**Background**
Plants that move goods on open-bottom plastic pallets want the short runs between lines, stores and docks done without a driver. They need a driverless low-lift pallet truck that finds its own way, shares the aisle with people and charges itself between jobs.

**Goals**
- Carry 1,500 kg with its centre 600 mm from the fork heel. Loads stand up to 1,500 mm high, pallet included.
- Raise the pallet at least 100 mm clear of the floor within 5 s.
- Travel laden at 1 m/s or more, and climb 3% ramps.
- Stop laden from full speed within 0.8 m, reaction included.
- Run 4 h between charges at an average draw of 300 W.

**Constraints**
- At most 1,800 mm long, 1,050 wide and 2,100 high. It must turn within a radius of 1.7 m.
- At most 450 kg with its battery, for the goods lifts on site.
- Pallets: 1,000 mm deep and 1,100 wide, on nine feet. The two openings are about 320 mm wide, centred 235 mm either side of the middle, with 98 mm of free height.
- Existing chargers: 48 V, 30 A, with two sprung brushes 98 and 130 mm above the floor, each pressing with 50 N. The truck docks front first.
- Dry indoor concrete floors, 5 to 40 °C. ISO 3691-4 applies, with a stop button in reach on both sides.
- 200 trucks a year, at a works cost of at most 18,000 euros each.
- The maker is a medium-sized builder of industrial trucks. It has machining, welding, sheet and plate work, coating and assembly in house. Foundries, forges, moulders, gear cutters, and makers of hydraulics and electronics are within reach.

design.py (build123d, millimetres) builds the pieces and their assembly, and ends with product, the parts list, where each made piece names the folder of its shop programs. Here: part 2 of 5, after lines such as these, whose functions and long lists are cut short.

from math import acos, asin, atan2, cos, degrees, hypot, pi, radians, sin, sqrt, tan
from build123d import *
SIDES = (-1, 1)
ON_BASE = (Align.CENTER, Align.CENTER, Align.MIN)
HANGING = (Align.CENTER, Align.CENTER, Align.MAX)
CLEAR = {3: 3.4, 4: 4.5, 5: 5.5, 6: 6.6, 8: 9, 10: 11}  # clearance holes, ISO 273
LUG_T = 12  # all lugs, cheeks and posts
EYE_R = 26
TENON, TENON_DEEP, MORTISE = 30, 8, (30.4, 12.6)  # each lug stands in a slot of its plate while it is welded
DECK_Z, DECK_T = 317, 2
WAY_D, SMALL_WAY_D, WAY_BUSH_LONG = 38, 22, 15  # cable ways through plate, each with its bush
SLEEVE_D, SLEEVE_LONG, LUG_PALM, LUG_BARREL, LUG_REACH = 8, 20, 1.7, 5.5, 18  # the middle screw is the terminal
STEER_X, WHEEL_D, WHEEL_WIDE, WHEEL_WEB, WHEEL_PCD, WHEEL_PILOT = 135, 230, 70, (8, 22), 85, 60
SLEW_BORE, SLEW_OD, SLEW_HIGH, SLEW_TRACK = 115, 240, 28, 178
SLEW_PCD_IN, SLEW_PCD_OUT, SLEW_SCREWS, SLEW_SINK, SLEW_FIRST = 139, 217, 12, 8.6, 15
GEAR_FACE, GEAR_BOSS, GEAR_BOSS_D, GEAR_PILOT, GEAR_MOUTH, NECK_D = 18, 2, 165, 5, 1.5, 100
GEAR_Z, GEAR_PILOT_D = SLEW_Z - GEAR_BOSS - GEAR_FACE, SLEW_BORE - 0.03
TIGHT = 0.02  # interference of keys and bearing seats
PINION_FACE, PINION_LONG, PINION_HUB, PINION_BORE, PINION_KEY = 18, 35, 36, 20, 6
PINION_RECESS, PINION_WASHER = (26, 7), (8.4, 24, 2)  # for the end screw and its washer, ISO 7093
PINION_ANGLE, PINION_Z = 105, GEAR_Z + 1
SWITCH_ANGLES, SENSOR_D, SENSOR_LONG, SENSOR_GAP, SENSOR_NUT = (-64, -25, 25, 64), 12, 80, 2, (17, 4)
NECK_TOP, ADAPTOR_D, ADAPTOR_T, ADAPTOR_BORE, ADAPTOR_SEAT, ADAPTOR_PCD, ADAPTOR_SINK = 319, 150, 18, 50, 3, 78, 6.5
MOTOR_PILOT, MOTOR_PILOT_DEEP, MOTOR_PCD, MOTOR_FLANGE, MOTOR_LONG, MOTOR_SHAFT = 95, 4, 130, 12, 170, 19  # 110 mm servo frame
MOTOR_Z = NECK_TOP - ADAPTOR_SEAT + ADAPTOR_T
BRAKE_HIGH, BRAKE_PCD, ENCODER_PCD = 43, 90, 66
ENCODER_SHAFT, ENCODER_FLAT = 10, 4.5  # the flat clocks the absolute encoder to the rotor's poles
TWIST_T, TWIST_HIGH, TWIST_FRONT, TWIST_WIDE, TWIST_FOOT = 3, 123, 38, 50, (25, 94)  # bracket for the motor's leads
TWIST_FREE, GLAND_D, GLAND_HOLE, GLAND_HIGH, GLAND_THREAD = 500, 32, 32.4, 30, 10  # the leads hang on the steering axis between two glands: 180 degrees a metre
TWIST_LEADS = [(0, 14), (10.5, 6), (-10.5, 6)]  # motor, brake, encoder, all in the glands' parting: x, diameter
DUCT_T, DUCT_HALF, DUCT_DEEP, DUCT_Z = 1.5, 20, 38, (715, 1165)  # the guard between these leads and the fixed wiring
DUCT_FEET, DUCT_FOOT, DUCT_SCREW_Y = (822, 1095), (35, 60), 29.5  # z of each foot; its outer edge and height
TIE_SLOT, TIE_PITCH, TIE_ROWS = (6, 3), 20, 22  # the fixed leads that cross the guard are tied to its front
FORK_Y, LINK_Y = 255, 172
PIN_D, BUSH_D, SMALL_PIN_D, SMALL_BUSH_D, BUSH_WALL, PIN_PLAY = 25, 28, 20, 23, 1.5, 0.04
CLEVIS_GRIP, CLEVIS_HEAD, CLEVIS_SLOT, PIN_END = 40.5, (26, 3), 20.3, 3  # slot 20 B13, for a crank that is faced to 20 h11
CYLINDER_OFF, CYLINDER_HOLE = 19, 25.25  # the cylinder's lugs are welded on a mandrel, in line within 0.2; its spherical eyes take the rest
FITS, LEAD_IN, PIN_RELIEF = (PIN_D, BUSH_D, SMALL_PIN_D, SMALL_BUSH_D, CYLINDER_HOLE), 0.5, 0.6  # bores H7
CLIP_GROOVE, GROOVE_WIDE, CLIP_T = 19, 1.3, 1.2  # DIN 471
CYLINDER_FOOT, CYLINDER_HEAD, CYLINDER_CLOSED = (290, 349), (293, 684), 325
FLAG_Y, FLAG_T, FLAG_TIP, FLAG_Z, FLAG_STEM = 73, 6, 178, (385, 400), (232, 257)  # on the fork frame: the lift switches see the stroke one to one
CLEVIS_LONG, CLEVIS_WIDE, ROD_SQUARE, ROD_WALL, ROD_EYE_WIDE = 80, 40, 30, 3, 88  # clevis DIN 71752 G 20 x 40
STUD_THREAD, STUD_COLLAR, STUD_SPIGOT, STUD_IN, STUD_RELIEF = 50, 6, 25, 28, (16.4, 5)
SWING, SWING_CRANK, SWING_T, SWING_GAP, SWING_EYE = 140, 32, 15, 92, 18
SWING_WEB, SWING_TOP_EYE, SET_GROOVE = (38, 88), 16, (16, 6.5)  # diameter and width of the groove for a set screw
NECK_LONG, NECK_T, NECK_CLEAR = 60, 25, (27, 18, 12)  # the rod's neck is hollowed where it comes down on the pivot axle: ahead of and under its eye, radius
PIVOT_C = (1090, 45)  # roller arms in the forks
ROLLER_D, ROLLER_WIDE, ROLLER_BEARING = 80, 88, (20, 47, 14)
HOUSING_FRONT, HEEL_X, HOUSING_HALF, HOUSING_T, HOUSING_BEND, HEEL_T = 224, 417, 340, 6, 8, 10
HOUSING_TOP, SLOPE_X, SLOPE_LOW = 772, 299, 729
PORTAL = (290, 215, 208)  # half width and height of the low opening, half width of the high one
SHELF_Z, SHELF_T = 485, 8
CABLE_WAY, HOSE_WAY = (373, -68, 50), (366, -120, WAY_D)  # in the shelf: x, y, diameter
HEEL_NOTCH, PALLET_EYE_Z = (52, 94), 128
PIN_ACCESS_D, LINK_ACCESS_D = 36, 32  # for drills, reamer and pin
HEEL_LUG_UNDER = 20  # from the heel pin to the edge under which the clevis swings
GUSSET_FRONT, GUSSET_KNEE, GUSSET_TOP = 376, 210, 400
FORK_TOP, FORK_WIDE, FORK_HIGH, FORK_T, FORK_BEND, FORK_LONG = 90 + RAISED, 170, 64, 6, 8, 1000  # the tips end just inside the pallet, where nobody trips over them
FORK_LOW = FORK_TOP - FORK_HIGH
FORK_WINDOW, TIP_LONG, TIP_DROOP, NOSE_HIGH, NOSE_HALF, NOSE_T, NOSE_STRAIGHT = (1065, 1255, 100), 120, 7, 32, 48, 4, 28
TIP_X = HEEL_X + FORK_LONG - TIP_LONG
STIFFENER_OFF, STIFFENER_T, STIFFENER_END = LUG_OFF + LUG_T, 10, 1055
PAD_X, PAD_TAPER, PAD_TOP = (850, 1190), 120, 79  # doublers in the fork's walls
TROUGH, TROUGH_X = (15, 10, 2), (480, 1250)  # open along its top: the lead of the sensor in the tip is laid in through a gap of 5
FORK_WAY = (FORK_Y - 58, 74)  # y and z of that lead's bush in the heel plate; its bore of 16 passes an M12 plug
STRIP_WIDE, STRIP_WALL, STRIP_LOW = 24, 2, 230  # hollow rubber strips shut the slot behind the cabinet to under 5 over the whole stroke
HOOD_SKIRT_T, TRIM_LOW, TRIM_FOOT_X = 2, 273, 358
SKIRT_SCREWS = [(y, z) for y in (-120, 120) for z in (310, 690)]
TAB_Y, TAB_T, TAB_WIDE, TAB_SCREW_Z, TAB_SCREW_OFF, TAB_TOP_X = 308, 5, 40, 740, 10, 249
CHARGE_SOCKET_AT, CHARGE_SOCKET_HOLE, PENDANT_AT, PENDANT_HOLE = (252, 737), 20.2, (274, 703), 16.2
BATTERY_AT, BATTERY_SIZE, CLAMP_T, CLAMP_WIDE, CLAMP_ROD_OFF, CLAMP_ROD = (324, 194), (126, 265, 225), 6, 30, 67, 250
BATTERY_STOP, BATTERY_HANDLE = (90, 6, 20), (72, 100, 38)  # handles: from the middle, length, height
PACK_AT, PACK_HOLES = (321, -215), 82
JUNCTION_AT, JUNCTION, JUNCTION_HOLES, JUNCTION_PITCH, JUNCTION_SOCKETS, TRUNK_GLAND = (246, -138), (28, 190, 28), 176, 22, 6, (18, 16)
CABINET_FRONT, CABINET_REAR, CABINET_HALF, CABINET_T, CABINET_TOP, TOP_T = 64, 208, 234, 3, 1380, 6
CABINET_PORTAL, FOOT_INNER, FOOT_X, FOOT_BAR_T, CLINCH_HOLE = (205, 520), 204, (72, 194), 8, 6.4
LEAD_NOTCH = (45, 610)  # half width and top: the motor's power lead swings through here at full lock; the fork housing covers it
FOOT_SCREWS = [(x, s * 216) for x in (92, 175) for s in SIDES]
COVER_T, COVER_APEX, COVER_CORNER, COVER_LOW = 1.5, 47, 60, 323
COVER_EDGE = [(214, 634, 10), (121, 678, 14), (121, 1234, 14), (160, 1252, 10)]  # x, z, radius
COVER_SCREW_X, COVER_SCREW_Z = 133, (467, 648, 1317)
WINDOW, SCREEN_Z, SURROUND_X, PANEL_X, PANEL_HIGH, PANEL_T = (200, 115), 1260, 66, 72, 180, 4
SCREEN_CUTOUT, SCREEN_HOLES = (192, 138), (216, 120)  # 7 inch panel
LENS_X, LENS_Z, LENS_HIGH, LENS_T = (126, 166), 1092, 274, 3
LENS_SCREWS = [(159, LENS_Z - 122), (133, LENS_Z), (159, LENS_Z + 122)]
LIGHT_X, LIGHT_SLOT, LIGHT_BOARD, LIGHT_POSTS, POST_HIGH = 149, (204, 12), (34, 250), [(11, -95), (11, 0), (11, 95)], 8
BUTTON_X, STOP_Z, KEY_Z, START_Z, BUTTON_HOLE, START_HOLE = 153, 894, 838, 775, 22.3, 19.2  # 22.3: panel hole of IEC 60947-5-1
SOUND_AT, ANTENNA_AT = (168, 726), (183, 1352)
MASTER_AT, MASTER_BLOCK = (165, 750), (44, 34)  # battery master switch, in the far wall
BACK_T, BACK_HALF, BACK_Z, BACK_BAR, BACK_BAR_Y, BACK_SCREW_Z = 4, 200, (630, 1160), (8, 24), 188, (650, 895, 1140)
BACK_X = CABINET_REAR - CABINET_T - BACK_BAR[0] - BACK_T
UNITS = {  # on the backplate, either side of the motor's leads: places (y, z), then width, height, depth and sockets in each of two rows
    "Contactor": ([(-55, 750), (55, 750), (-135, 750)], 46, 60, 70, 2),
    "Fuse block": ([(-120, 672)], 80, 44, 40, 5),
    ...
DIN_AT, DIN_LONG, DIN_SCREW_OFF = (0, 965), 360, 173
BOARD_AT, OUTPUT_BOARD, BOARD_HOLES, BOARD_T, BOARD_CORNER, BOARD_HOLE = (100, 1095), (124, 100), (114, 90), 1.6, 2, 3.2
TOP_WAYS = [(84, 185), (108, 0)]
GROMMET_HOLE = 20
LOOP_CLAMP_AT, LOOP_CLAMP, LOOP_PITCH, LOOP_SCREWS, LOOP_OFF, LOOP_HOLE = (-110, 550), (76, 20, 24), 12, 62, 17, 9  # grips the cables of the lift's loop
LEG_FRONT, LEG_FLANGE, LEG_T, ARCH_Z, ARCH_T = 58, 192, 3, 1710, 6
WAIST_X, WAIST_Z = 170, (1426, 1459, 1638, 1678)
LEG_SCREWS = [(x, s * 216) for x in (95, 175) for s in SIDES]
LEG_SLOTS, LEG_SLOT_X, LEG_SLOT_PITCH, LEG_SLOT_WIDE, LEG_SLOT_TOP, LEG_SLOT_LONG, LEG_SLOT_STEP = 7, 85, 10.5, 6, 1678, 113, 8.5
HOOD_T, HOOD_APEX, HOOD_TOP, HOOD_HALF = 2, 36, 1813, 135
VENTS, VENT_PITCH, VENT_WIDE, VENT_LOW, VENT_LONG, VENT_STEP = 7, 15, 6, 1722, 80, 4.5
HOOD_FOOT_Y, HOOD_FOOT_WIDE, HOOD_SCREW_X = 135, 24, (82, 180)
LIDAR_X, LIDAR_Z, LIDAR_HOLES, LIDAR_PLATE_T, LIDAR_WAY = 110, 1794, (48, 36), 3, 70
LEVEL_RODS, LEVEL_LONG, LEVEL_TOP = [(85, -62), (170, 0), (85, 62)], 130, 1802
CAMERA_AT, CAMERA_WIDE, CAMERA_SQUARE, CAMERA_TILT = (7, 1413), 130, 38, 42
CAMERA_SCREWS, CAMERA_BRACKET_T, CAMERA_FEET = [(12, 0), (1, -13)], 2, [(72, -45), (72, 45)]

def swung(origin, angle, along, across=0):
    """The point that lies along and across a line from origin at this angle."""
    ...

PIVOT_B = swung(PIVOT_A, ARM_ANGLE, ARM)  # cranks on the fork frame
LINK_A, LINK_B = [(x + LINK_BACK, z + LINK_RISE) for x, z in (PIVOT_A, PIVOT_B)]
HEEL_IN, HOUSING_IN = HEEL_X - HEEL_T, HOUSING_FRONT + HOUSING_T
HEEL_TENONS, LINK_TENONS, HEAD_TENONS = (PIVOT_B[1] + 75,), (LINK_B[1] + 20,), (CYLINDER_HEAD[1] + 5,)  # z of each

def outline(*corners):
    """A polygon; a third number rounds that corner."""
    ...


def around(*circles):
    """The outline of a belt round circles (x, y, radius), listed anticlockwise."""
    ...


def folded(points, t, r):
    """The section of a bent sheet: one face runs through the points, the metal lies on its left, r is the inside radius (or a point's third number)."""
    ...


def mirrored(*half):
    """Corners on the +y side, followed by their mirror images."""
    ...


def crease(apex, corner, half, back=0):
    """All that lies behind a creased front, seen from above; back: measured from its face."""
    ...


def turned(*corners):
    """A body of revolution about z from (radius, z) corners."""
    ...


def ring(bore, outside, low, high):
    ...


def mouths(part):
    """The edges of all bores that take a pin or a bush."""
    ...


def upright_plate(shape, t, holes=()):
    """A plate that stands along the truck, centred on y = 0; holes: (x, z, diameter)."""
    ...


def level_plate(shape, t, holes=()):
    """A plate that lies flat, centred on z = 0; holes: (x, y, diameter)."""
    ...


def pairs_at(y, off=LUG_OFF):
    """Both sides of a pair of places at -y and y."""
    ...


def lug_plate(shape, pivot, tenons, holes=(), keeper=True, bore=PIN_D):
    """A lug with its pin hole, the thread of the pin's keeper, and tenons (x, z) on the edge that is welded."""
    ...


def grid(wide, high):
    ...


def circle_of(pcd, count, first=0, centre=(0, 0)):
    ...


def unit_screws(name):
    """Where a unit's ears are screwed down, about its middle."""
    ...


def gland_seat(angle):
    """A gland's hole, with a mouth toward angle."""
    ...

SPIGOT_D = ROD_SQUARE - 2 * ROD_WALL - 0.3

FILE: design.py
def make_rod_stud():
    """M20 above z = 0, collar and spigot below."""
    end, neck = -STUD_COLLAR - STUD_SPIGOT, STUD_RELIEF[0] / 2
    return turned((0, end), (SPIGOT_D / 2 - 1, end), (SPIGOT_D / 2, end + 1), (SPIGOT_D / 2, -STUD_COLLAR), (ROD_SQUARE / 2, -STUD_COLLAR), (ROD_SQUARE / 2, 0),
                  (neck, 0), (neck, STUD_RELIEF[1]), (10, STUD_RELIEF[1]), (10, STUD_THREAD - 2), (8, STUD_THREAD), (0, STUD_THREAD))


def make_rod_neck():
    """About the middle of the rod's eye."""
    half, (ahead, under, r) = ROD_SQUARE / 2, NECK_CLEAR
    with BuildSketch() as shape:
        with Locations((-half, 0)):
            Rectangle(NECK_LONG, ROD_SQUARE, align=(Align.MAX, Align.CENTER))
        add(around((-ahead, -under, r), (0, -under, r)), mode=Mode.SUBTRACT)
    return upright_plate(shape.sketch, NECK_T)


def make_rod_eye():
    with BuildPart() as eye:
        with BuildSketch():
            RectangleRounded(ROD_SQUARE, ROD_SQUARE, ROD_WALL + 1)
            Circle(SMALL_BUSH_D / 2, mode=Mode.SUBTRACT)
        extrude(amount=ROD_EYE_WIDE / 2, both=True)
        chamfer(mouths(eye), LEAD_IN)
    return eye.part


SWING_AXLES = [(0, SWING_CRANK, SWING_TOP_EYE), (SWING, 0, SWING_EYE)]  # of the rod and of the roller: x, z, radius of the eye


def make_roller_arm():
    with BuildPart() as arm:
        add(upright_plate(around((0, 0, SWING_EYE), *SWING_AXLES[::-1]), SWING_T, [(0, 0, SMALL_BUSH_D)] + [(x, z, SMALL_PIN_D) for x, z, _ in SWING_AXLES]))
        with Locations([(x, 0, z) for x, z, _ in SWING_AXLES]):  # set screws
            Cylinder(6 / 2, 2 * SWING_EYE, align=ON_BASE, mode=Mode.SUBTRACT)
    return arm.part


def make_arm_web():
    return level_plate(outline(*mirrored((SWING_WEB[1], SWING_GAP / 2), (SWING_WEB[0], SWING_GAP / 2))), LUG_T)


# ---------------------------------------------------------------- fork frame
def make_fork():
    half = FORK_WIDE / 2
    with BuildPart() as fork:
        with BuildSketch(Plane.YZ.offset(HEEL_X)):
            add(folded([(half, 0), (half, FORK_TOP), (-half, FORK_TOP), (-half, 0)], FORK_T, FORK_BEND))
        extrude(amount=TIP_X - HEEL_X)
        with BuildSketch(Plane.XZ):
            add(outline((HEEL_X, FORK_LOW), (TIP_X - 90, FORK_LOW), (TIP_X, FORK_TOP - FORK_T - NOSE_HIGH), (TIP_X, FORK_TOP), (HEEL_X, FORK_TOP)))
            with Locations(PIVOT_C):
                Circle(SWING_EYE)
                Circle(SMALL_PIN_D / 2, mode=Mode.SUBTRACT)
        extrude(amount=half, both=True, mode=Mode.INTERSECT)
        with BuildSketch(Plane.XY.offset(FORK_TOP)):  # roller window
            with Locations(((FORK_WINDOW[0] + FORK_WINDOW[1]) / 2, 0)):
                RectangleRounded(FORK_WINDOW[1] - FORK_WINDOW[0], FORK_WINDOW[2], 15)
        extrude(amount=-FORK_T, mode=Mode.SUBTRACT)
    return fork.part


def nose_line(inset=0):
    return mirrored((0, FORK_WIDE / 2 - inset), (NOSE_STRAIGHT, FORK_WIDE / 2 - inset), (TIP_LONG - inset, NOSE_HALF - inset))


def make_fork_tip():
    line = nose_line()
    return level_plate(outline(line[0], *[(*c, 2 * NOSE_T + 4) for c in line[1:-1]], line[-1]), FORK_T)


def make_fork_nose():
    with BuildPart() as nose:
        with BuildSketch():
            add(folded(nose_line(1)[::-1], NOSE_T, NOSE_T + 3))
        extrude(amount=-NOSE_HIGH)
        with BuildSketch(Plane.XZ):  # its ends stand upright when the tip droops
            add(outline((0, 0), (0, -NOSE_HIGH), (NOSE_HIGH * tan(radians(TIP_DROOP)), -NOSE_HIGH)))
        extrude(amount=FORK_WIDE, both=True, mode=Mode.SUBTRACT)
        with BuildSketch(Plane.YZ.offset(TIP_LONG)):
            with Locations((0, -NOSE_HIGH / 2)):
                Circle(SENSOR_D / 2)
        extrude(amount=-2 * NOSE_T, mode=Mode.SUBTRACT)
    return nose.part


def make_fork_stiffener():
    top = FORK_TOP - FORK_T
    return upright_plate(outline((HEEL_X, FORK_LOW), (STIFFENER_END - PAD_TAPER, FORK_LOW), (STIFFENER_END, top - 15), (STIFFENER_END, top), (HEEL_X, top)), STIFFENER_T)


def make_pivot_pad():
    x, z = PIVOT_C
    with BuildPart() as pad:
        with BuildSketch(Plane.XZ):
            add(outline((PAD_X[0] + PAD_TAPER, FORK_LOW), (PAD_X[1] - PAD_TAPER / 2, FORK_LOW), (PAD_X[1], PAD_TOP - 16), (PAD_X[1], PAD_TOP), (PAD_X[0], PAD_TOP), (PAD_X[0], PAD_TOP - 16)))
            with Locations(PIVOT_C):
                Circle(SWING_EYE)
                Circle(SMALL_PIN_D / 2, mode=Mode.SUBTRACT)
        extrude(amount=SWING_T / 2, both=True)
        chamfer(mouths(pad), LEAD_IN)
        with Locations((x, 0, z)):  # set screw
            Cylinder(6 / 2, SWING_EYE, align=HANGING, mode=Mode.SUBTRACT)
    return pad.part


def make_fork_conduit():
    """An angle, about the middle of its heel; the edge of its floor, +y, is welded to the fork's wall."""
    wide, high, t = TROUGH
    with BuildPart() as conduit:
        with BuildSketch(Plane.YZ):
            add(outline((0, 0), (wide, 0), (wide, t), (t, t), (t, high), (0, high)))
        extrude(amount=(TROUGH_X[1] - TROUGH_X[0]) / 2, both=True)
    return conduit.part


def make_housing_shell():
    with BuildPart() as shell:
        with BuildSketch():
            add(folded(mirrored((HEEL_X, HOUSING_HALF), (HOUSING_FRONT, HOUSING_HALF)), HOUSING_T, HOUSING_BEND))
        extrude(amount=HOUSING_TOP)
        with BuildSketch(Plane.XZ):
            add(outline((HOUSING_FRONT, FORK_LOW), (HEEL_X, FORK_LOW), (HEEL_X, SLOPE_LOW, 8), (SLOPE_X, HOUSING_TOP, 8), (HOUSING_FRONT, HOUSING_TOP)))
            with Locations(PIVOT_B):
                Circle(PIN_ACCESS_D / 2, mode=Mode.SUBTRACT)
            with Locations(LINK_B):  # behind the cover's flanks
                Circle(LINK_ACCESS_D / 2, mode=Mode.SUBTRACT)
        extrude(amount=HOUSING_HALF, both=True, mode=Mode.INTERSECT)
        with BuildSketch(Plane.XZ.offset(HOUSING_HALF)):
            for at, d in ((CHARGE_SOCKET_AT, CHARGE_SOCKET_HOLE), (PENDANT_AT, PENDANT_HOLE)):
                with Locations(at):
                    Circle(d / 2)
        extrude(amount=-HOUSING_T, mode=Mode.SUBTRACT)
        with BuildSketch(Plane.XZ.offset(-HOUSING_HALF)):  # in the far wall, on the axes of the cylinder's pins
            with Locations(CYLINDER_FOOT, CYLINDER_HEAD):
                Circle(PIN_ACCESS_D / 2)
        extrude(amount=HOUSING_T, mode=Mode.SUBTRACT)
        with BuildSketch(Plane.YZ.offset(HOUSING_FRONT)):
            half = [(PORTAL[0], 0), (PORTAL[0], PORTAL[1], 15), (PORTAL[2], PORTAL[1], 15), (PORTAL[2], SHELF_Z, 15)]
            add(outline(*half, *[(-c[0], *c[1:]) for c in half[::-1]]))
            with Locations([(s * TAB_Y + k * TAB_SCREW_OFF, TAB_SCREW_Z) for s in SIDES for k in SIDES]):
                Circle(CLEAR[5] / 2)
        extrude(amount=HOUSING_T, mode=Mode.SUBTRACT)
    return shell.part


def make_heel_plate():
    with BuildPart() as plate:
        with BuildSketch(Plane.YZ):
            with Locations((0, FORK_LOW)):
                Rectangle(2 * (HOUSING_HALF - HOUSING_T), SLOPE_LOW - 4 - FORK_LOW, align=(Align.CENTER, Align.MIN))
            with Locations([(s * FORK_Y, 0) for s in SIDES]):  # ways for the rods
                RectangleRounded(HEEL_NOTCH[0], 2 * HEEL_NOTCH[1], 5, mode=Mode.SUBTRACT)
            with Locations([(s * FORK_WAY[0], FORK_WAY[1]) for s in SIDES]):
                Circle(SMALL_WAY_D / 2, mode=Mode.SUBTRACT)
            with Locations((0, PALLET_EYE_Z)):
                Circle(SENSOR_D / 2, mode=Mode.SUBTRACT)
            with Locations(SKIRT_SCREWS):
                Circle(5 / 2, mode=Mode.SUBTRACT)
            for lugs, tenons in ((pairs_at(FORK_Y), HEEL_TENONS), (pairs_at(LINK_Y), LINK_TENONS), ((-CYLINDER_OFF, CYLINDER_OFF), HEAD_TENONS)):
                with Locations([(y, z) for y in lugs for z in tenons]):
                    Rectangle(*MORTISE, rotation=90, mode=Mode.SUBTRACT)
        extrude(amount=HEEL_T)
    return plate.part


def make_shelf():
    side = HOUSING_HALF - HOUSING_T
    with BuildPart() as shelf:
        with BuildSketch():
            add(outline(*mirrored((HEEL_IN, side), (HOUSING_IN + 10, side), (HOUSING_IN, side - 10))))
            with Locations((CYLINDER_FOOT[0], 0)):
                RectangleRounded(90, 76, 25, mode=Mode.SUBTRACT)  # the cylinder stands through it
            holes = [CABLE_WAY, HOSE_WAY] + [(PACK_AT[0] + s * PACK_HOLES / 2, PACK_AT[1], CLEAR[10]) for s in SIDES]
            holes += [(JUNCTION_AT[0], JUNCTION_AT[1] + s * JUNCTION_HOLES / 2, 4) for s in SIDES]
            for x, y, d in holes + [(BATTERY_AT[0] + s * CLAMP_ROD_OFF, BATTERY_AT[1], 6) for s in SIDES]:
                with Locations((x, y)):
                    Circle(d / 2, mode=Mode.SUBTRACT)
        extrude(amount=SHELF_T)
    return shelf.part


def make_lift_flag():  # hangs under the shelf
    (low, top), (front, rear) = FLAG_Z, FLAG_STEM
    return upright_plate(outline((FLAG_TIP, low), (rear, low, 8), (rear, SHELF_Z), (front, SHELF_Z), (front, top, 8), (FLAG_TIP, top)), FLAG_T)


def make_battery_stop():
    long, t, high = BATTERY_STOP
    return upright_plate(outline((-long / 2, 0), (long / 2, 0), (long / 2, high, 5), (-long / 2, high, 5)), t)


def make_heel_lug():
    low, front = PIVOT_B[1] - HEEL_LUG_UNDER, PIVOT_B[0] - EYE_R - 2
    shape = outline((front, low, 15), (HEEL_IN, low), (HEEL_IN, low + 130), (HEEL_IN - 14, low + 130), (front, low + 50, 25))
    return lug_plate(shape, PIVOT_B, [(HEEL_IN, z) for z in HEEL_TENONS])


def make_heel_gusset():  # carries a fork's stiffener on up the heel plate
    return upright_plate(outline((GUSSET_FRONT, FORK_TOP - FORK_T), (HEEL_IN - 10, FORK_LOW), (HEEL_IN, FORK_LOW), (HEEL_IN, GUSSET_TOP), (HEEL_IN - 10, GUSSET_TOP), (GUSSET_FRONT, GUSSET_KNEE, 60)), LUG_T)


def make_link_lug():
    low, front = LINK_B[1] - EYE_R, LINK_B[0] - EYE_R
    return lug_plate(outline((front, low, EYE_R), (HEEL_IN, low), (HEEL_IN, SHELF_Z), (front, SHELF_Z)), LINK_B, [(HEEL_IN, z) for z in LINK_TENONS])


def make_head_rib():
    low, top = CYLINDER_HEAD[1] - EYE_R - 2, SLOPE_LOW - 6
    return lug_plate(outline((HOUSING_IN, low), (HEEL_IN, low), (HEEL_IN, top), (SLOPE_X, top + 25), (HOUSING_IN, top + 25)), CYLINDER_HEAD, [(HEEL_IN, z) for z in HEAD_TENONS], bore=CYLINDER_HOLE)


def make_housing_cover():
    t, half = HOOD_SKIRT_T, HOUSING_HALF + 2 * HOOD_SKIRT_T
    slope = (HOUSING_TOP - SLOPE_LOW) / (HEEL_X - SLOPE_X)
    with BuildPart() as cover:
        with BuildSketch(Plane.XY.offset(TRIM_LOW)):  # back and tapered flanks
            add(folded(mirrored((SLOPE_X, half), (HEEL_X + t, half))[::-1], t, t))
        extrude(amount=HOUSING_TOP)
        with BuildSketch(Plane.XZ):
            bend = HEEL_X - 2 * t
            add(outline((TRIM_FOOT_X, TRIM_LOW, 4), (HEEL_X + t, TRIM_LOW), (HEEL_X + t, SLOPE_LOW - 6), (bend, SLOPE_LOW - 6), (bend, SLOPE_LOW + t + slope * 2 * t), (SLOPE_X, HOUSING_TOP + t)))
        extrude(amount=half, both=True, mode=Mode.INTERSECT)
        with BuildSketch(Plane.XZ):  # lid
            add(folded([(HOUSING_FRONT, HOUSING_TOP), (SLOPE_X, HOUSING_TOP), (HEEL_X, SLOPE_LOW), (HEEL_X, SLOPE_LOW - 20)], t, t))
        extrude(amount=HOUSING_HALF - t, both=True)
        with BuildSketch(Plane.YZ.offset(HEEL_X)):
            with Locations(SKIRT_SCREWS):
                Circle(CLEAR[5] / 2)
        extrude(amount=t, mode=Mode.SUBTRACT)
        with Locations([(TAB_TOP_X, s * TAB_Y, HOUSING_TOP) for s in SIDES]):
            Cylinder(CLEAR[6] / 2, t, align=ON_BASE, mode=Mode.SUBTRACT)
    return cover.part


def make_cover_tab():
    with BuildPart() as tab:
        with BuildSketch(Plane.XZ):
            add(folded([(TAB_TOP_X + 9, HOUSING_TOP), (HOUSING_IN, HOUSING_TOP), (HOUSING_IN, TAB_SCREW_Z - 10)], TAB_T, TAB_T))
        extrude(amount=TAB_WIDE / 2, both=True)
        with BuildSketch(Plane.YZ.offset(HOUSING_IN)):
            with Locations([(s * TAB_SCREW_OFF, TAB_SCREW_Z) for s in SIDES]):
                Circle(5 / 2)
        extrude(amount=TAB_T, mode=Mode.SUBTRACT)
        with Locations((TAB_TOP_X, 0, HOUSING_TOP)):
            Cylinder(5 / 2, TAB_T, align=HANGING, mode=Mode.SUBTRACT)
    return tab.part


def make_battery_clamp():
    return level_plate(around(*[(s * (CLAMP_ROD_OFF - 3), 0, CLAMP_WIDE / 2) for s in SIDES]), CLAMP_T, [(s * CLAMP_ROD_OFF, 0, CLEAR[6]) for s in SIDES])


# ---------------------------------------------------------------- cabinet
def light_posts():
    return [(LIGHT_X + x, LENS_Z + z) for x, z in LIGHT_POSTS]


def make_cabinet():
    t, top = CABINET_T, CABINET_TOP - TOP_T
    with BuildPart() as cabinet:
        with BuildSketch(Plane.XY.offset(DECK_Z + 3 * t)):
            add(folded(mirrored((CABINET_FRONT, CABINET_HALF), (CABINET_REAR, CABINET_HALF))[::-1], t, t))
        extrude(amount=top - DECK_Z - 3 * t)
        with BuildSketch(Plane.YZ.offset(FOOT_X[0])) as feet:
            add(folded([(FOOT_INNER, DECK_Z), (CABINET_HALF, DECK_Z), (CABINET_HALF, DECK_Z + 20)], t, t))
            mirror(feet.sketch_local, about=Plane.YZ)
        extrude(amount=FOOT_X[1] - FOOT_X[0])
        with Locations([(x, y, DECK_Z) for x, y in FOOT_SCREWS]):
            Cylinder(CLEAR[8] / 2, t, align=ON_BASE, mode=Mode.SUBTRACT)
        with BuildSketch(Plane.YZ.offset(CABINET_REAR)):
            for half, high in (CABINET_PORTAL, LEAD_NOTCH):
                RectangleRounded(2 * half, 2 * high, 15)
            with Locations([(LOOP_CLAMP_AT[0] + s * LOOP_SCREWS / 2, LOOP_CLAMP_AT[1]) for s in SIDES]):
                Circle(CLINCH_HOLE / 2)
        extrude(amount=-t, mode=Mode.SUBTRACT)
        with BuildSketch(Plane.XZ):  # in both sides
            with Locations((LIGHT_X, LENS_Z)):
                SlotOverall(*LIGHT_SLOT, rotation=90)
            with Locations((BUTTON_X, STOP_Z)):
                Circle(BUTTON_HOLE / 2)
            with Locations(LENS_SCREWS + light_posts()):
                Circle(3 / 2)
            with Locations([(COVER_SCREW_X, z) for z in COVER_SCREW_Z]):
                Circle(CLINCH_HOLE / 2)
        extrude(amount=CABINET_HALF, both=True, mode=Mode.SUBTRACT)
        with BuildSketch(Plane.XZ):  # in the near side
            for at, d in (((BUTTON_X, KEY_Z), BUTTON_HOLE), ((BUTTON_X, START_Z), START_HOLE), (ANTENNA_AT, 12.2)):
                with Locations(at):
                    Circle(d / 2)
            with Locations([SOUND_AT] + circle_of(15, 6, 0, SOUND_AT)):
                Circle(2)
        extrude(amount=CABINET_HALF, mode=Mode.SUBTRACT)
        with BuildSketch(Plane.XZ):  # in the far side
            with Locations(MASTER_AT):
                Circle(BUTTON_HOLE / 2)
        extrude(amount=-CABINET_HALF, mode=Mode.SUBTRACT)
    return cabinet.part


def make_lead_hanger():  # about the steering axis
    rear, half = CABINET_REAR - CABINET_T - STEER_X, TWIST_WIDE / 2
    with BuildSketch() as shape:
        add(outline(*mirrored((rear, 2 * half), (0, half), (2 - half, half, 10))))
        add(gland_seat(180), mode=Mode.SUBTRACT)
    return level_plate(shape.sketch, TWIST_T)


def make_lead_guard():  # a channel round the twisting leads, open toward the backplate
    t, front, (low, top) = DUCT_T, STEER_X - DUCT_HALF, DUCT_Z
    with BuildPart() as guard:
        with BuildSketch(Plane.XY.offset(low)):
            add(folded([(BACK_X - t, DUCT_FOOT[0]), (BACK_X - t, DUCT_HALF), (front, DUCT_HALF), (front, -DUCT_HALF), (front + DUCT_DEEP, -DUCT_HALF)], t, t))
        extrude(amount=top - low)
        with BuildSketch(Plane.XZ):  # the far flank reaches the backplate at its feet only
            add(outline((front + DUCT_DEEP, low), (BACK_X, low), (BACK_X, top), (front + DUCT_DEEP, top)))
            with Locations([(BACK_X, z) for z in DUCT_FEET]):
                Rectangle(BACK_X, DUCT_FOOT[1], mode=Mode.SUBTRACT)
        extrude(amount=-DUCT_FOOT[0], mode=Mode.SUBTRACT)
        with BuildSketch(Plane.YZ.offset(front)):
            with Locations((0, (low + top) / 2)):
                with GridLocations(0, TIE_PITCH, 1, TIE_ROWS):
                    SlotOverall(*TIE_SLOT)
            with Locations([(DUCT_SCREW_Y, z) for z in DUCT_FEET]):
                Circle(CLEAR[4] / 2)
        extrude(amount=BACK_X - front, mode=Mode.SUBTRACT)
    return guard.part


def make_foot_bar():  # spreads the screws' pull over the cabinet's foot
    outer = CABINET_HALF - 2 * CABINET_T - 1
    shape = outline(*[(x, y, 3) for x, y in ((FOOT_X[0], FOOT_INNER), (FOOT_X[1], FOOT_INNER), (FOOT_X[1], outer), (FOOT_X[0], outer))])
    return level_plate(shape, FOOT_BAR_T, [(x, y, CLEAR[8]) for x, y in FOOT_SCREWS if y > 0])

def make_cabinet_top():
    shape = outline(*mirrored((CABINET_REAR, CABINET_HALF, 6), (COVER_CORNER, CABINET_HALF, 3), (COVER_APEX, 0)))
    return level_plate(shape, TOP_T, [(x, y, 6) for x, y in LEG_SCREWS] + [(x, y, 5) for x, y in CAMERA_FEET] + [(x, y, GROMMET_HOLE) for x, y in TOP_WAYS])


def make_screen_panel():
    with BuildPart() as panel:
        with BuildSketch(Plane.YZ):
            Rectangle(2 * (CABINET_HALF - CABINET_T), PANEL_HIGH)
            RectangleRounded(*SCREEN_CUTOUT, 2, mode=Mode.SUBTRACT)
            with Locations(grid(*SCREEN_HOLES)):
                Circle(4 / 2, mode=Mode.SUBTRACT)
        extrude(amount=PANEL_T)
    return panel.part


def make_backplate_bar():
    with BuildPart() as bar:
        with BuildSketch(Plane.YZ):
            with Locations((0, BACK_Z[0])):
                Rectangle(BACK_BAR[1], BACK_Z[1] - BACK_Z[0], align=(Align.CENTER, Align.MIN))
            with Locations([(0, z) for z in BACK_SCREW_Z]):
                Circle(6 / 2, mode=Mode.SUBTRACT)
        extrude(amount=BACK_BAR[0])
    return bar.part


def backplate_screws():
    """The M4 screws of the units and the rail on the backplate, as (y, z)."""
    units = [(y + a, z + b) for name, (places, *_) in UNITS.items() for y, z in places for a, b in unit_screws(name)]
    return units + [(DIN_AT[0] + s * DIN_SCREW_OFF, DIN_AT[1]) for s in SIDES]


def board_posts():
    return [(BOARD_AT[0] + a, BOARD_AT[1] + b) for a, b in grid(*BOARD_HOLES)]


def make_backplate():
    with BuildPart() as plate:
        with BuildSketch(Plane.YZ):
            with Locations((0, BACK_Z[0])):
                RectangleRounded(2 * BACK_HALF, BACK_Z[1] - BACK_Z[0], 5, align=(Align.CENTER, Align.MIN))
            for places, d in ((backplate_screws() + [(DUCT_SCREW_Y, z) for z in DUCT_FEET], 4), (board_posts(), 3), ([(s * BACK_BAR_Y, z) for s in SIDES for z in BACK_SCREW_Z], CLEAR[6])):
                with Locations(places):
                    Circle(d / 2, mode=Mode.SUBTRACT)
        extrude(amount=BACK_T)
    return plate.part


COVER_HALF = CABINET_HALF + COVER_T


def make_front_cover():
    top = CABINET_TOP - TOP_T - 0.5
    with BuildPart() as cover:
        with BuildSketch():
            add(folded(mirrored((COVER_EDGE[0][0], COVER_HALF), (COVER_CORNER, COVER_HALF), (COVER_APEX, 0)), COVER_T, COVER_T))
        extrude(amount=top)
        with BuildSketch(Plane.XZ):
            add(outline((0, COVER_LOW), (COVER_EDGE[0][0], COVER_LOW, 3), *COVER_EDGE, (COVER_EDGE[-1][0], top, 3), (0, top)))
            with Locations([(COVER_SCREW_X, z) for z in COVER_SCREW_Z]):
                Circle(CLEAR[6] / 2, mode=Mode.SUBTRACT)
        extrude(amount=COVER_HALF + 1, both=True, mode=Mode.INTERSECT)
        with BuildSketch(Plane.YZ):
            with Locations((0, SCREEN_Z)):
                RectangleRounded(*WINDOW, COVER_T)
        extrude(amount=COVER_CORNER, mode=Mode.SUBTRACT)
    return cover.part


def make_screen_surround():
    side, half = WINDOW[0] / 2 + COVER_T, WINDOW[1] / 2 + COVER_T
    with BuildPart() as surround:
        with BuildSketch(Plane.YZ.offset(COVER_APEX)):
            add(folded([(0.3, -half), (side, -half), (side, half), (0.3, half)], COVER_T, COVER_T))
        extrude(amount=SURROUND_X - COVER_APEX)
        with BuildSketch():
            add(crease(COVER_APEX, COVER_CORNER, COVER_HALF, COVER_T))
        extrude(amount=half, both=True, mode=Mode.INTERSECT)
    return surround.part


def make_light_lens():
    low, top = LENS_Z - LENS_HIGH / 2, LENS_Z + LENS_HIGH / 2
    shape = outline((LENS_X[1], low, 3), (LENS_X[1], top, 3), (LENS_X[0], top - 16, 18), (LENS_X[0], low + 16, 18))
    return upright_plate(shape, LENS_T, [(x, z, 4) for x, z in LENS_SCREWS])


def make_light_board():
    with BuildPart() as board:
        with BuildSketch():
            RectangleRounded(*LIGHT_BOARD, BOARD_CORNER)
            with Locations(LIGHT_POSTS):
                Circle(BOARD_HOLE / 2, mode=Mode.SUBTRACT)
        extrude(amount=BOARD_T)
    return board.part


def make_output_board():
    with BuildPart() as board:
        with BuildSketch():
            RectangleRounded(*OUTPUT_BOARD, BOARD_CORNER)
            with Locations(grid(*BOARD_HOLES)):
                Circle(BOARD_HOLE / 2, mode=Mode.SUBTRACT)
        extrude(amount=BOARD_T)
    return board.part


# ---------------------------------------------------------------- sensor arch
def make_far_leg():
    t, low, top = LEG_T, CABINET_TOP + 3 * LEG_T, ARCH_Z - ARCH_T
    with BuildPart() as leg:
        with BuildSketch(Plane.XY.offset(CABINET_TOP)):
            add(folded([(CABINET_REAR, CABINET_HALF), (LEG_FRONT, CABINET_HALF), (LEG_FRONT, LEG_FLANGE)], t, t))
        extrude(amount=top - CABINET_TOP)
        with Locations((LEG_FRONT + 4 * t, CABINET_HALF, CABINET_TOP)):  # room for the foot, and its bend relief
            Box(CABINET_REAR, 4 * t, low - CABINET_TOP, align=(Align.MIN, Align.CENTER, Align.MIN), mode=Mode.SUBTRACT)
        with BuildSketch(Plane.YZ.offset(LEG_FRONT + 5 * t)):  # foot
            add(folded([(FOOT_INNER, CABINET_TOP), (CABINET_HALF, CABINET_TOP), (CABINET_HALF, low + 5)], t, t))
        extrude(amount=CABINET_REAR - LEG_FRONT - 5 * t)
        with BuildSketch(Plane.XZ.offset(-CABINET_HALF)):
            add(outline((CABINET_REAR, WAIST_Z[0]), (CABINET_REAR, WAIST_Z[3]), (WAIST_X, WAIST_Z[2], 8), (WAIST_X, WAIST_Z[1], 8)))
            for k in range(LEG_SLOTS):
                long = LEG_SLOT_LONG - k * LEG_SLOT_STEP
                with Locations((LEG_SLOT_X + k * LEG_SLOT_PITCH, LEG_SLOT_TOP - long / 2)):
                    SlotOverall(long, LEG_SLOT_WIDE, rotation=90)
        extrude(amount=t, mode=Mode.SUBTRACT)
        with Locations([(x, y, CABINET_TOP) for x, y in LEG_SCREWS if y > 0]):
            Cylinder(CLEAR[6] / 2, t, align=ON_BASE, mode=Mode.SUBTRACT)
    return leg.part


def make_near_leg():
    with BuildPart() as leg:
        add(make_far_leg())
        mirror(about=Plane.XZ, mode=Mode.REPLACE)
    return leg.part


def make_arch_plate():
    shape = outline(*mirrored((CABINET_REAR, CABINET_HALF), (LEG_FRONT, CABINET_HALF, 3), (HOOD_APEX, 0)))
    hood = [(x, s * HOOD_FOOT_Y, CLEAR[5]) for x in HOOD_SCREW_X for s in SIDES]
    return level_plate(shape, ARCH_T, hood + [(x, y, 6) for x, y in LEVEL_RODS] + [(*TOP_WAYS[0], GROMMET_HOLE)])


def gable():
    """The hood seen from the front."""
    return outline((CABINET_HALF, ARCH_Z), (HOOD_HALF, HOOD_TOP, 2 * HOOD_T), (-HOOD_HALF, HOOD_TOP, 2 * HOOD_T), (-CABINET_HALF, ARCH_Z))


def make_hood_roof():
    y, z = swung((CABINET_HALF, ARCH_Z), degrees(atan2(HOOD_TOP - ARCH_Z, HOOD_HALF - CABINET_HALF)), HOOD_T)
    with BuildPart() as roof:
        with BuildSketch(Plane.YZ):
            add(folded([(y, z), (HOOD_HALF, HOOD_TOP), (-HOOD_HALF, HOOD_TOP), (-y, z)], HOOD_T, HOOD_T))
        extrude(amount=CABINET_REAR - HOOD_T)
        with BuildSketch():
            add(crease(HOOD_APEX, LEG_FRONT, CABINET_HALF, HOOD_T))
            with Locations((LIDAR_X, 0)):
                RectangleRounded(LIDAR_WAY, LIDAR_WAY, 8, mode=Mode.SUBTRACT)
        extrude(amount=HOOD_TOP, mode=Mode.INTERSECT)
    return roof.part


def make_hood_front():
    with BuildPart() as front:
        with BuildSketch():
            add(folded(mirrored((LEG_FRONT, CABINET_HALF), (HOOD_APEX, 0)), HOOD_T, HOOD_T))
        extrude(amount=HOOD_TOP)
        with BuildSketch(Plane.YZ):
            add(gable())
            for k in range(VENTS):
                long = VENT_LONG - k * VENT_STEP
                with Locations([(s * (k + 1) * VENT_PITCH, VENT_LOW + long / 2) for s in SIDES]):
                    SlotOverall(long, VENT_WIDE, rotation=90, mode=Mode.SUBTRACT)
        extrude(amount=CABINET_REAR, mode=Mode.INTERSECT)
    return front.part


def make_hood_back():
    with BuildPart() as back:
        with BuildSketch(Plane.YZ):
            add(gable())
        extrude(amount=HOOD_T)
    return back.part


def make_hood_foot():
    with BuildPart() as foot:
        with BuildSketch():
            with Locations((0, HOOD_FOOT_Y)):
                Rectangle(CABINET_REAR - HOOD_T, HOOD_FOOT_WIDE, align=(Align.MIN, Align.CENTER))
            add(crease(HOOD_APEX, LEG_FRONT, CABINET_HALF, HOOD_T), mode=Mode.INTERSECT)
            with Locations([(x, HOOD_FOOT_Y) for x in HOOD_SCREW_X]):
                Circle(5 / 2, mode=Mode.SUBTRACT)
        extrude(amount=ARCH_T / 2, both=True)
    return foot.part


def make_lidar_plate():
    holes = [(x, y, CLEAR[6]) for x, y in LEVEL_RODS] + [(LIDAR_X + x, y, CLEAR[3]) for x, y in grid(*LIDAR_HOLES)]
    return level_plate(around(*[(x, y, 14) for x, y in LEVEL_RODS]), LIDAR_PLATE_T, holes)


def make_camera_bracket():
    t, half, z = CAMERA_BRACKET_T, CAMERA_WIDE / 2 + CAMERA_BRACKET_T, CABINET_TOP
    rear = CAMERA_FEET[0][0] + 13
    with BuildPart() as bracket:
        with BuildSketch(Plane.YZ):
            add(folded([(-half, z + 50), (-half, z), (half, z), (half, z + 50)], t, t))
        extrude(amount=rear)
        with BuildSketch(Plane.XZ):
            add(outline((0, z), (rear, z), (rear, z + 14, 3), (42, z + 14, 5), (34, z + 42, 5), (14, z + 44, 5), (0, z + 26, 5)))
            with Locations([(CAMERA_AT[0] + a, CAMERA_AT[1] + b) for a, b in CAMERA_SCREWS]):
                Circle(CLEAR[4] / 2, mode=Mode.SUBTRACT)
        extrude(amount=half, both=True, mode=Mode.INTERSECT)
        with Locations([(x, y, z) for x, y in CAMERA_FEET]):
            Cylinder(CLEAR[5] / 2, t, align=ON_BASE, mode=Mode.SUBTRACT)
    return bracket.part


# ---------------------------------------------------------------- standard parts
def socket_screw(d, long, head, socket, deep):
    with BuildPart() as screw:
        add(turned((0, -long), (d / 2 - 0.5, -long), (d / 2, 0.5 - long), *head))
        with BuildSketch(Plane.XY.offset(head[-1][1])):
            RegularPolygon(socket / 2, 6, major_radius=False)
        extrude(amount=-deep, mode=Mode.SUBTRACT)
    return screw.part


def make_cap_screw(d, long):  # ISO 4762
    r, socket = {3: (2.75, 2.5), 4: (3.5, 3), 5: (4.25, 4), 6: (5, 5), 8: (6.5, 6), 10: (8, 8)}[d]
    return socket_screw(d, long, [(d / 2, 0), (r, 0), (r, 0.9 * d), (r - 0.1 * d, d), (0, d)], socket, 0.55 * d)


def make_button_screw(d, long):  # ISO 7380
    r, socket = {3: (2.85, 2), 4: (3.8, 2.5), 5: (4.75, 3), 6: (5.25, 4), 8: (7, 5)}[d]
    return socket_screw(d, long, [(d / 2, 0), (r, 0), (r, 0.08 * d), (0.75 * r, 0.37 * d), (0.42 * r, 0.55 * d), (0, 0.55 * d)], socket, 0.33 * d)


def make_bar_screw(long):  # ISO 10642 M5
    return socket_screw(5, long, [(2.5, -3.1), (5.6, 0), (0, 0)], 3, 2.2)


def make_set_screw():  # ISO 4026 M6 x 8
    return socket_screw(6, 8, [(3, 0), (0, 0)], 3, 3)


def make_nut(d, flats, high):
    with BuildPart() as nut:
        with BuildSketch():
            RegularPolygon(flats / 2, 6, major_radius=False)
            Circle(d / 2, mode=Mode.SUBTRACT)
        extrude(amount=high)
        add(turned((0, 0), (flats / 2, 0), (0.6 * flats, 0.06 * flats), (0.6 * flats, high - 0.06 * flats), (flats / 2, high), (0, high)), mode=Mode.INTERSECT)
    return nut.part


def make_lock_nut(d):  # ISO 7040
    flats, metal, high = {5: (8, 4.7, 6.2), 6: (10, 5.2, 7)}[d]
    with BuildPart() as nut:
        add(make_nut(d, flats, metal))
        add(turned((d / 2, metal), (0.47 * flats, metal), (0.47 * flats, high - 0.6), (0.4 * flats, high), (d / 2, high)))
    return nut.part


def make_clinch_nut():  # M5
    return turned((2.5, -0.9), (CLINCH_HOLE / 2, -0.9), (CLINCH_HOLE / 2, 0), (4.35, 0), (4.35, 2), (2.5, 2))


def make_cable_lug():
    """6 mm2, M5; its palm lies on z = 0, and the wire leaves along +x."""
    with BuildPart() as lug:
        with BuildSketch():
            add(around((0, 0, 4.75), (9, 0, LUG_BARREL / 2)))
            Circle(5.3 / 2, mode=Mode.SUBTRACT)
        extrude(amount=LUG_PALM)
        with BuildSketch(Plane.YZ.offset(LUG_REACH)):
            with Locations((0, LUG_BARREL / 2)):
                Circle(LUG_BARREL / 2)
        extrude(amount=-9)
    return lug.part


def make_studding(long):  # M6
    return turned((0, 0), (3, 0), (3, -long), (0, -long))


def make_standoff():  # M3, male and female
    with BuildPart() as standoff:
        with BuildSketch():
            RegularPolygon(5.5 / 2, 6, major_radius=False)
        extrude(amount=POST_HIGH)
        Cylinder(1.5, 3, align=HANGING)
        with Locations((0, 0, POST_HIGH)):
            Cylinder(1.5, 6, align=HANGING, mode=Mode.SUBTRACT)
    return standoff.part


def make_flanged_bush(bore, long):
    r = bore / 2
    return turned((r, BUSH_WALL - long), (r + BUSH_WALL - 0.3, BUSH_WALL - long), (r + BUSH_WALL, BUSH_WALL - long + 0.6), (r + BUSH_WALL, 0), (r + 5, 0), (r + 5, BUSH_WALL), (r, BUSH_WALL, 1.2))


def make_circlip():  # DIN 471
    inner = CLIP_GROOVE / 2
    with BuildPart() as clip:
        with BuildSketch():
            with Locations((0, 0.6)):
                Circle(inner + 2.4)
            with Locations((0, -0.6 * inner)):
                Rectangle(12, inner, align=(Align.CENTER, Align.MAX))
            Circle(inner + 4.4, mode=Mode.INTERSECT)
            Circle(inner, mode=Mode.SUBTRACT)
            Rectangle(4, 2 * inner, align=(Align.CENTER, Align.MAX), mode=Mode.SUBTRACT)
            with Locations([(s * 4, -inner - 1.7) for s in SIDES]):
                Circle(1, mode=Mode.SUBTRACT)
        extrude(amount=CLIP_T)
    return clip.part


def key_seat(wide, long, inner, outer, z, tight=0):
    """A parallel key, form A, or its seat: on the +x side of a shaft, centred at z."""
    with BuildPart() as key:
        with BuildSketch(Plane.YZ.offset(inner)):
            with Locations((0, z)):
                SlotOverall(long, wide - tight, rotation=90)
        extrude(amount=outer - inner)
    return key.part


PINION_KEY_SEAT = (PINION_KEY, 25, PINION_BORE / 2 - 3.5, PINION_BORE / 2 + 2.5, 21.5)  # above the pinion's underside
MOTOR_KEY_SEAT = (6, 20, MOTOR_SHAFT / 2 - 3.5, MOTOR_SHAFT / 2 + 2.5)
INPUT_KEY_Z, BRAKE_KEY_Z = -30, MOTOR_LONG + 13


def keyed_bore(low, high):
    """The bore of a hub on the motor's shaft."""
    with BuildPart() as bore:
        with BuildSketch(Plane.XY.offset(low)):
            Circle(MOTOR_SHAFT / 2 + 0.01)
            Rectangle(MOTOR_SHAFT / 2 + 2.8, MOTOR_KEY_SEAT[0], align=(Align.MIN, Align.CENTER))
        extrude(amount=high - low)
    return bore.part


def make_grommet(hole, t):
    r = hole / 2
    return turned((r - 3, 2), (r + 2, 2, 1), (r + 2, 0), (r, 0), (r, -t), (r + 0.8, -t), (r - 1, -t - 3), (r - 3, -t - 3))


def make_cable_bush(hole):
    r = hole / 2
    return turned((r - 3, 2, 1), (r + 2, 2, 1), (r + 2, 0), (r, 0), (r, 1 - WAY_BUSH_LONG), (r - 1, -WAY_BUSH_LONG), (r - 3, -WAY_BUSH_LONG))


def make_lead_gland():
    """One half of a split gland M32, seated on z = 0; the two snap together round the three leads."""
    with BuildPart() as gland:
        with BuildSketch():
            RegularPolygon(18, 6, major_radius=False)
        extrude(amount=6)
        add(turned((0, -GLAND_THREAD), (GLAND_D / 2, -GLAND_THREAD), (GLAND_D / 2, 9), (18, 9), (18, GLAND_HIGH, 4), (0, GLAND_HIGH)))
        for x, d in TWIST_LEADS:
            with Locations((x, 0)):
                Cylinder(d / 2, 2 * GLAND_HIGH, mode=Mode.SUBTRACT)
        split(bisect_by=Plane.XZ)
    return gland.part


def make_lead_gland_nut():
    """One half of its split lock nut."""
    with BuildPart() as nut:
        add(make_nut(GLAND_D, 41, 5))
        split(bisect_by=Plane.YZ)
    return nut.part


def make_gap_strip(long):
    """Along z from 0; its foot lies on x = 0. It is 18 high when free, and is drawn as it sits."""
    high, half, t = HOUSING_FRONT - CABINET_REAR, STRIP_WIDE / 2, STRIP_WALL
    with BuildPart() as strip:
        with BuildSketch():
            add(outline(*mirrored((0, half), (-high, half, 2 * t))))
            add(outline(*mirrored((-t, half - t), (t - high, half - t, t))), mode=Mode.SUBTRACT)
        extrude(amount=long)
    return strip.part


def make_loop_clamp():
    """Both halves, drawn shut; the base is on z = 0."""
    with BuildPart() as clamp:
        Box(*LOOP_CLAMP, align=ON_BASE)
        with Locations([(s * LOOP_SCREWS / 2, 0) for s in SIDES]):
            Cylinder(CLEAR[5] / 2, LOOP_CLAMP[2], align=ON_BASE, mode=Mode.SUBTRACT)
        with BuildSketch(Plane.XZ):
            with Locations((0, LOOP_OFF)):
                with GridLocations(LOOP_PITCH, 0, 4, 1):
                    Circle(LOOP_HOLE / 2)
        extrude(amount=LOOP_CLAMP[1], both=True, mode=Mode.SUBTRACT)
    return clamp.part


def make_clevis():  # DIN 71752 G 20 x 40, pin along y, thread along +x
    with BuildPart() as clevis:
        with BuildSketch(Plane.XZ):
            add(outline((-22, -CLEVIS_WIDE / 2, 18), (42, -CLEVIS_WIDE / 2), (52, -16), (52, 16), (42, CLEVIS_WIDE / 2), (-22, CLEVIS_WIDE / 2, 18)))
            Circle(SMALL_PIN_D / 2, mode=Mode.SUBTRACT)
        extrude(amount=CLEVIS_WIDE / 2, both=True)
        with BuildSketch(Plane.YZ.offset(50)):
            Circle(15.5)
        extrude(amount=CLEVIS_LONG - 50)
        Box(80, CLEVIS_SLOT, CLEVIS_WIDE, mode=Mode.SUBTRACT)
        with BuildSketch(Plane.YZ.offset(40)):
            Circle(10)
        extrude(amount=CLEVIS_LONG, mode=Mode.SUBTRACT)
    return clevis.part


BEARING_LAND = 28.6


def make_bearing_inner():
    return ring(ROLLER_BEARING[0], BEARING_LAND, 0, ROLLER_BEARING[2])


def make_bearing_outer():
    return ring(BEARING_LAND + 0.2, ROLLER_BEARING[1], 0, ROLLER_BEARING[2])


def make_roller_core():
    half, seat, shoulder = ROLLER_WIDE / 2, (ROLLER_BEARING[1] - TIGHT) / 2, ROLLER_WIDE / 2 - ROLLER_BEARING[2]
    return turned((seat, -half), (30, -half), (30, half), (seat, half), (seat, shoulder), (20.5, shoulder), (20.5, -shoulder), (seat, -shoulder))


def make_roller_tread():
    return turned((30, -ROLLER_WIDE / 2), (ROLLER_D / 2, -ROLLER_WIDE / 2, 4), (ROLLER_D / 2, ROLLER_WIDE / 2, 4), (30, ROLLER_WIDE / 2))


# ---------------------------------------------------------------- drive units
def slew_ring(corners, pcd, first):
    with BuildPart() as part:
        add(turned(*corners))
        with Locations([(x, y, SLEW_HIGH) for x, y in circle_of(pcd, SLEW_SCREWS, first)]):
            CounterBoreHole(CLEAR[8] / 2, 7, SLEW_SINK)
    return part.part


def make_slew_outer():
    r, mid, out = SLEW_TRACK / 2 + 0.25, SLEW_HIGH / 2, (SLEW_OD - 0.04) / 2
    return slew_ring([(r, 0), (out - 1, 0), (out, 1), (out, SLEW_HIGH), (r, SLEW_HIGH), (r, mid + 8), (r + 8, mid), (r, mid - 8)], SLEW_PCD_OUT, SLEW_FIRST)


def make_slew_inner():
    r, mid = SLEW_TRACK / 2 - 0.25, SLEW_HIGH / 2
    return slew_ring([(SLEW_BORE / 2, 0), (r, 0), (r, mid - 8.3), (r + 8.3, mid), (r, mid + 8.3), (r, SLEW_HIGH), (SLEW_BORE / 2, SLEW_HIGH)], SLEW_PCD_IN, 0)


AXLE_Z, CASE_Y, CASE_R, CASE_FLANGE = WHEEL_D / 2, (42, 88), 74, 23
UPRIGHT_Y, SPUR_Z, SPUR_RADII, BEVEL_RADII, OUTPUT_END = 58, (235.5, 243), (10.5, 47), (9, 60), 78
INPUT_Z = (MOTOR_Z - 62, MOTOR_Z - 17)


def input_pinion(play=0):
    return [(0, SPUR_Z[0] - play), (SPUR_RADII[0] + play, SPUR_Z[0] - play), (SPUR_RADII[0] + play, INPUT_Z[0] - play), (17 + play, INPUT_Z[0] - play)]


def bevel_wheel(play=0):
    face = UPRIGHT_Y + BEVEL_RADII[0] + 0.5 - play
    return [(25 + play, face), (BEVEL_RADII[1] + play, face), (BEVEL_RADII[1] + play, OUTPUT_END + play), (0, OUTPUT_END + play)]


def make_gearbox_shaft(play=0):
    """Spur wheel, upright shaft and bevel pinion."""
    r, low, top, wheel = BEVEL_RADII[0] + play, AXLE_Z + BEVEL_RADII[1] - 16 - play, SPUR_Z[1] + play, SPUR_RADII[1] + play
    return turned((0, low), (r, low), (r, SPUR_Z[0] - play), (wheel, SPUR_Z[0] - play), (wheel, top), (0, top))


def make_gearbox_case():
    flange_z = GEAR_Z - CASE_FLANGE
    with BuildPart() as case:
        neck = (NECK_D - 0.04) / 2
        add(turned((0, flange_z), (80, flange_z), (80, GEAR_Z), (neck, GEAR_Z), (neck, NECK_TOP - 1), (neck - 1, NECK_TOP), (0, NECK_TOP)))
        with Locations((0, UPRIGHT_Y, flange_z)):  # housing of the spur wheel
            Cylinder(SPUR_RADII[1] + 5, CASE_FLANGE, align=ON_BASE)
        with BuildSketch(Plane.XZ.offset(-CASE_Y[0])):  # leg with the upright shaft, and the bevel gear's housing
            add(around((0, AXLE_Z, CASE_R), (30, flange_z - 5, 10), (-30, flange_z - 5, 10)))
        extrude(amount=CASE_Y[0] - CASE_Y[1])
        with BuildSketch(Plane.XZ.offset(-CASE_Y[1])):  # bolted cover
            with Locations((0, AXLE_Z)):
                Circle(CASE_R - 4)
        extrude(amount=-6)
        with BuildSketch(Plane.XZ.offset(-CASE_Y[1] - 6)):
            with Locations((0, AXLE_Z)):
                Circle(30)
                with PolarLocations(CASE_R - 14, 8, 22.5):
                    RegularPolygon(6, 6)
        extrude(amount=-5)
        with Locations(Location((0, 0, AXLE_Z), (-90, 0, 0))):
            add(turned((0, CASE_Y[0]), (25.1, CASE_Y[0]), *bevel_wheel(0.1)), mode=Mode.SUBTRACT)
        with Locations((0, UPRIGHT_Y)):
            add(make_gearbox_shaft(0.1), mode=Mode.SUBTRACT)
        add(turned(*input_pinion(0.1), (17.1, INPUT_Z[1] + 0.1), (13, INPUT_Z[1] + 0.1), (13, NECK_TOP), (0, NECK_TOP)), mode=Mode.SUBTRACT)
        with Locations([(x, y, GEAR_Z) for x, y in circle_of(SLEW_PCD_IN, SLEW_SCREWS)]):
            Cylinder(4, 12, align=HANGING, mode=Mode.SUBTRACT)
        with Locations([(x, y, NECK_TOP) for x, y in circle_of(ADAPTOR_PCD, 6)]):
            Cylinder(3, 16, align=HANGING, mode=Mode.SUBTRACT)
    return case.part


def make_gearbox_input():
    with BuildPart() as sleeve:
        add(turned(*input_pinion(), (17, INPUT_Z[1]), (0, INPUT_Z[1])))
        add(keyed_bore(INPUT_Z[0] + 10, INPUT_Z[1]), mode=Mode.SUBTRACT)
    return sleeve.part


def make_gearbox_output():
    """Along z, which points across the truck."""
    seat, pilot = WHEEL_WEB[1], (WHEEL_PILOT - 0.04) / 2
    with BuildPart() as output:
        add(turned((0, WHEEL_WEB[0]), (pilot - 1, WHEEL_WEB[0]), (pilot, WHEEL_WEB[0] + 1), (pilot, seat), (55, seat), (55, seat + 18), (25, seat + 18), *bevel_wheel()))
        with Locations([(x, y, seat) for x, y in circle_of(WHEEL_PCD, 5)]):
            Cylinder(5, 18, align=ON_BASE, mode=Mode.SUBTRACT)
    return output.part


RIM_R = WHEEL_D / 2 - 20


def make_wheel_centre():
    half = WHEEL_WIDE / 2
    with BuildPart() as wheel:
        add(turned((WHEEL_PILOT / 2, WHEEL_WEB[0]), (RIM_R - 10, WHEEL_WEB[0], 8), (RIM_R - 7, -half), (RIM_R, -half), (RIM_R, half), (RIM_R - 8, half), (RIM_R - 9, WHEEL_WEB[1], 4), (WHEEL_PILOT / 2, WHEEL_WEB[1])))
        with Locations(circle_of(WHEEL_PCD, 5)):
            Cylinder(CLEAR[10] / 2, WHEEL_WIDE, mode=Mode.SUBTRACT)
    return wheel.part


def make_wheel_tyre():
    return turned((RIM_R, -WHEEL_WIDE / 2), (WHEEL_D / 2, -WHEEL_WIDE / 2, 8), (WHEEL_D / 2, WHEEL_WIDE / 2, 8), (RIM_R, WHEEL_WIDE / 2))


def make_traction_stator():
    with BuildPart() as motor:
        with BuildSketch():
            RectangleRounded(112, 112, 10)
            with Locations(circle_of(MOTOR_PCD, 4, 45)):
                Circle(CLEAR[8] / 2, mode=Mode.SUBTRACT)
        extrude(amount=MOTOR_FLANGE)
        Cylinder((MOTOR_PILOT - 0.04) / 2, MOTOR_PILOT_DEEP - 0.5, align=HANGING)
        Cylinder(55, MOTOR_LONG, align=ON_BASE)
        with Locations((0, -60, MOTOR_LONG - 40)):  # power plug
            Box(32, 24, 36)
        with Locations((0, 0, 28)):  # air gap
            Cylinder(31, MOTOR_LONG - 56, align=ON_BASE, mode=Mode.SUBTRACT)
        Cylinder(10.05, 3 * MOTOR_LONG, mode=Mode.SUBTRACT)
        with Locations([(x, y, MOTOR_LONG) for x, y in circle_of(BRAKE_PCD, 3)]):
            Cylinder(2.5, 12, align=HANGING, mode=Mode.SUBTRACT)
    return motor.part


ENCODER_Z = MOTOR_LONG + BRAKE_HIGH


def encoder_shaft():
    with BuildSketch() as section:
        Circle(ENCODER_SHAFT / 2)
        with Locations((ENCODER_FLAT, 0)):
            Rectangle(ENCODER_SHAFT, ENCODER_SHAFT, align=(Align.MIN, Align.CENTER), mode=Mode.SUBTRACT)
    return section.sketch


def make_traction_rotor():
    r = MOTOR_SHAFT / 2
    with BuildPart() as rotor:
        add(turned((0, -45), (r, -45), (r, -4), (10, -4), (10, 28.3), (30.3, 28.3), (30.3, MOTOR_LONG - 28.3), (10, MOTOR_LONG - 28.3), (10, MOTOR_LONG + 1), (r, MOTOR_LONG + 1),
                   (r, ENCODER_Z - 4), (0, ENCODER_Z - 4)))
        with BuildSketch(Plane.XY.offset(ENCODER_Z - 4)):
            add(encoder_shaft())
        extrude(amount=22)
        for z in (INPUT_KEY_Z, BRAKE_KEY_Z):
            add(key_seat(*MOTOR_KEY_SEAT, z, TIGHT), mode=Mode.SUBTRACT)
    return rotor.part


def make_brake_body():
    with BuildPart() as brake:
        add(turned((15, 0), (51.5, 0), (51.5, BRAKE_HIGH, 2), (15, BRAKE_HIGH), (15, 12.2), (39, 12.2), (39, 4.8), (15, 4.8)))
        with Locations(circle_of(BRAKE_PCD, 3)):
            Cylinder(CLEAR[5] / 2, BRAKE_HIGH, align=ON_BASE, mode=Mode.SUBTRACT)
        with Locations([(x, y, BRAKE_HIGH) for x, y in circle_of(ENCODER_PCD, 2, 90)]):
            Cylinder(1.5, 8, align=HANGING, mode=Mode.SUBTRACT)
    return brake.part


def make_brake_disc():
    with BuildPart() as disc:
        add(turned((0, 1), (14, 1), (14, 5), (38, 5), (38, 12), (14, 12), (14, 25), (0, 25)))
        add(keyed_bore(0, 25), mode=Mode.SUBTRACT)
    return disc.part


def make_encoder_body():
    with BuildPart() as encoder:
        with BuildSketch():
            SlotOverall(ENCODER_PCD + 10, 14, rotation=90)
            with Locations(circle_of(ENCODER_PCD, 2, 90)):
                Circle(CLEAR[3] / 2, mode=Mode.SUBTRACT)
        extrude(amount=2)
        Cylinder(26, 26, align=ON_BASE)
        add(turned((0, 0), (8.1, 0), (8.1, 8.8), (21, 8.8), (21, 11.2), (8.1, 11.2), (8.1, 22), (0, 22)), mode=Mode.SUBTRACT)
    return encoder.part


def make_encoder_disc():
    with BuildPart() as disc:
        add(turned((0, 2), (8, 2), (8, 9), (20, 9), (20, 11), (8, 11), (8, 18), (0, 18)))
        extrude(encoder_shaft(), amount=18, mode=Mode.SUBTRACT)
    return disc.part


REDUCER_NOSE, REDUCER_SHAFT_END, END_TAP = PINION_Z + PINION_LONG + 2 - DECK_Z, PINION_Z + PINION_RECESS[1] + 0.5 - DECK_Z, 16
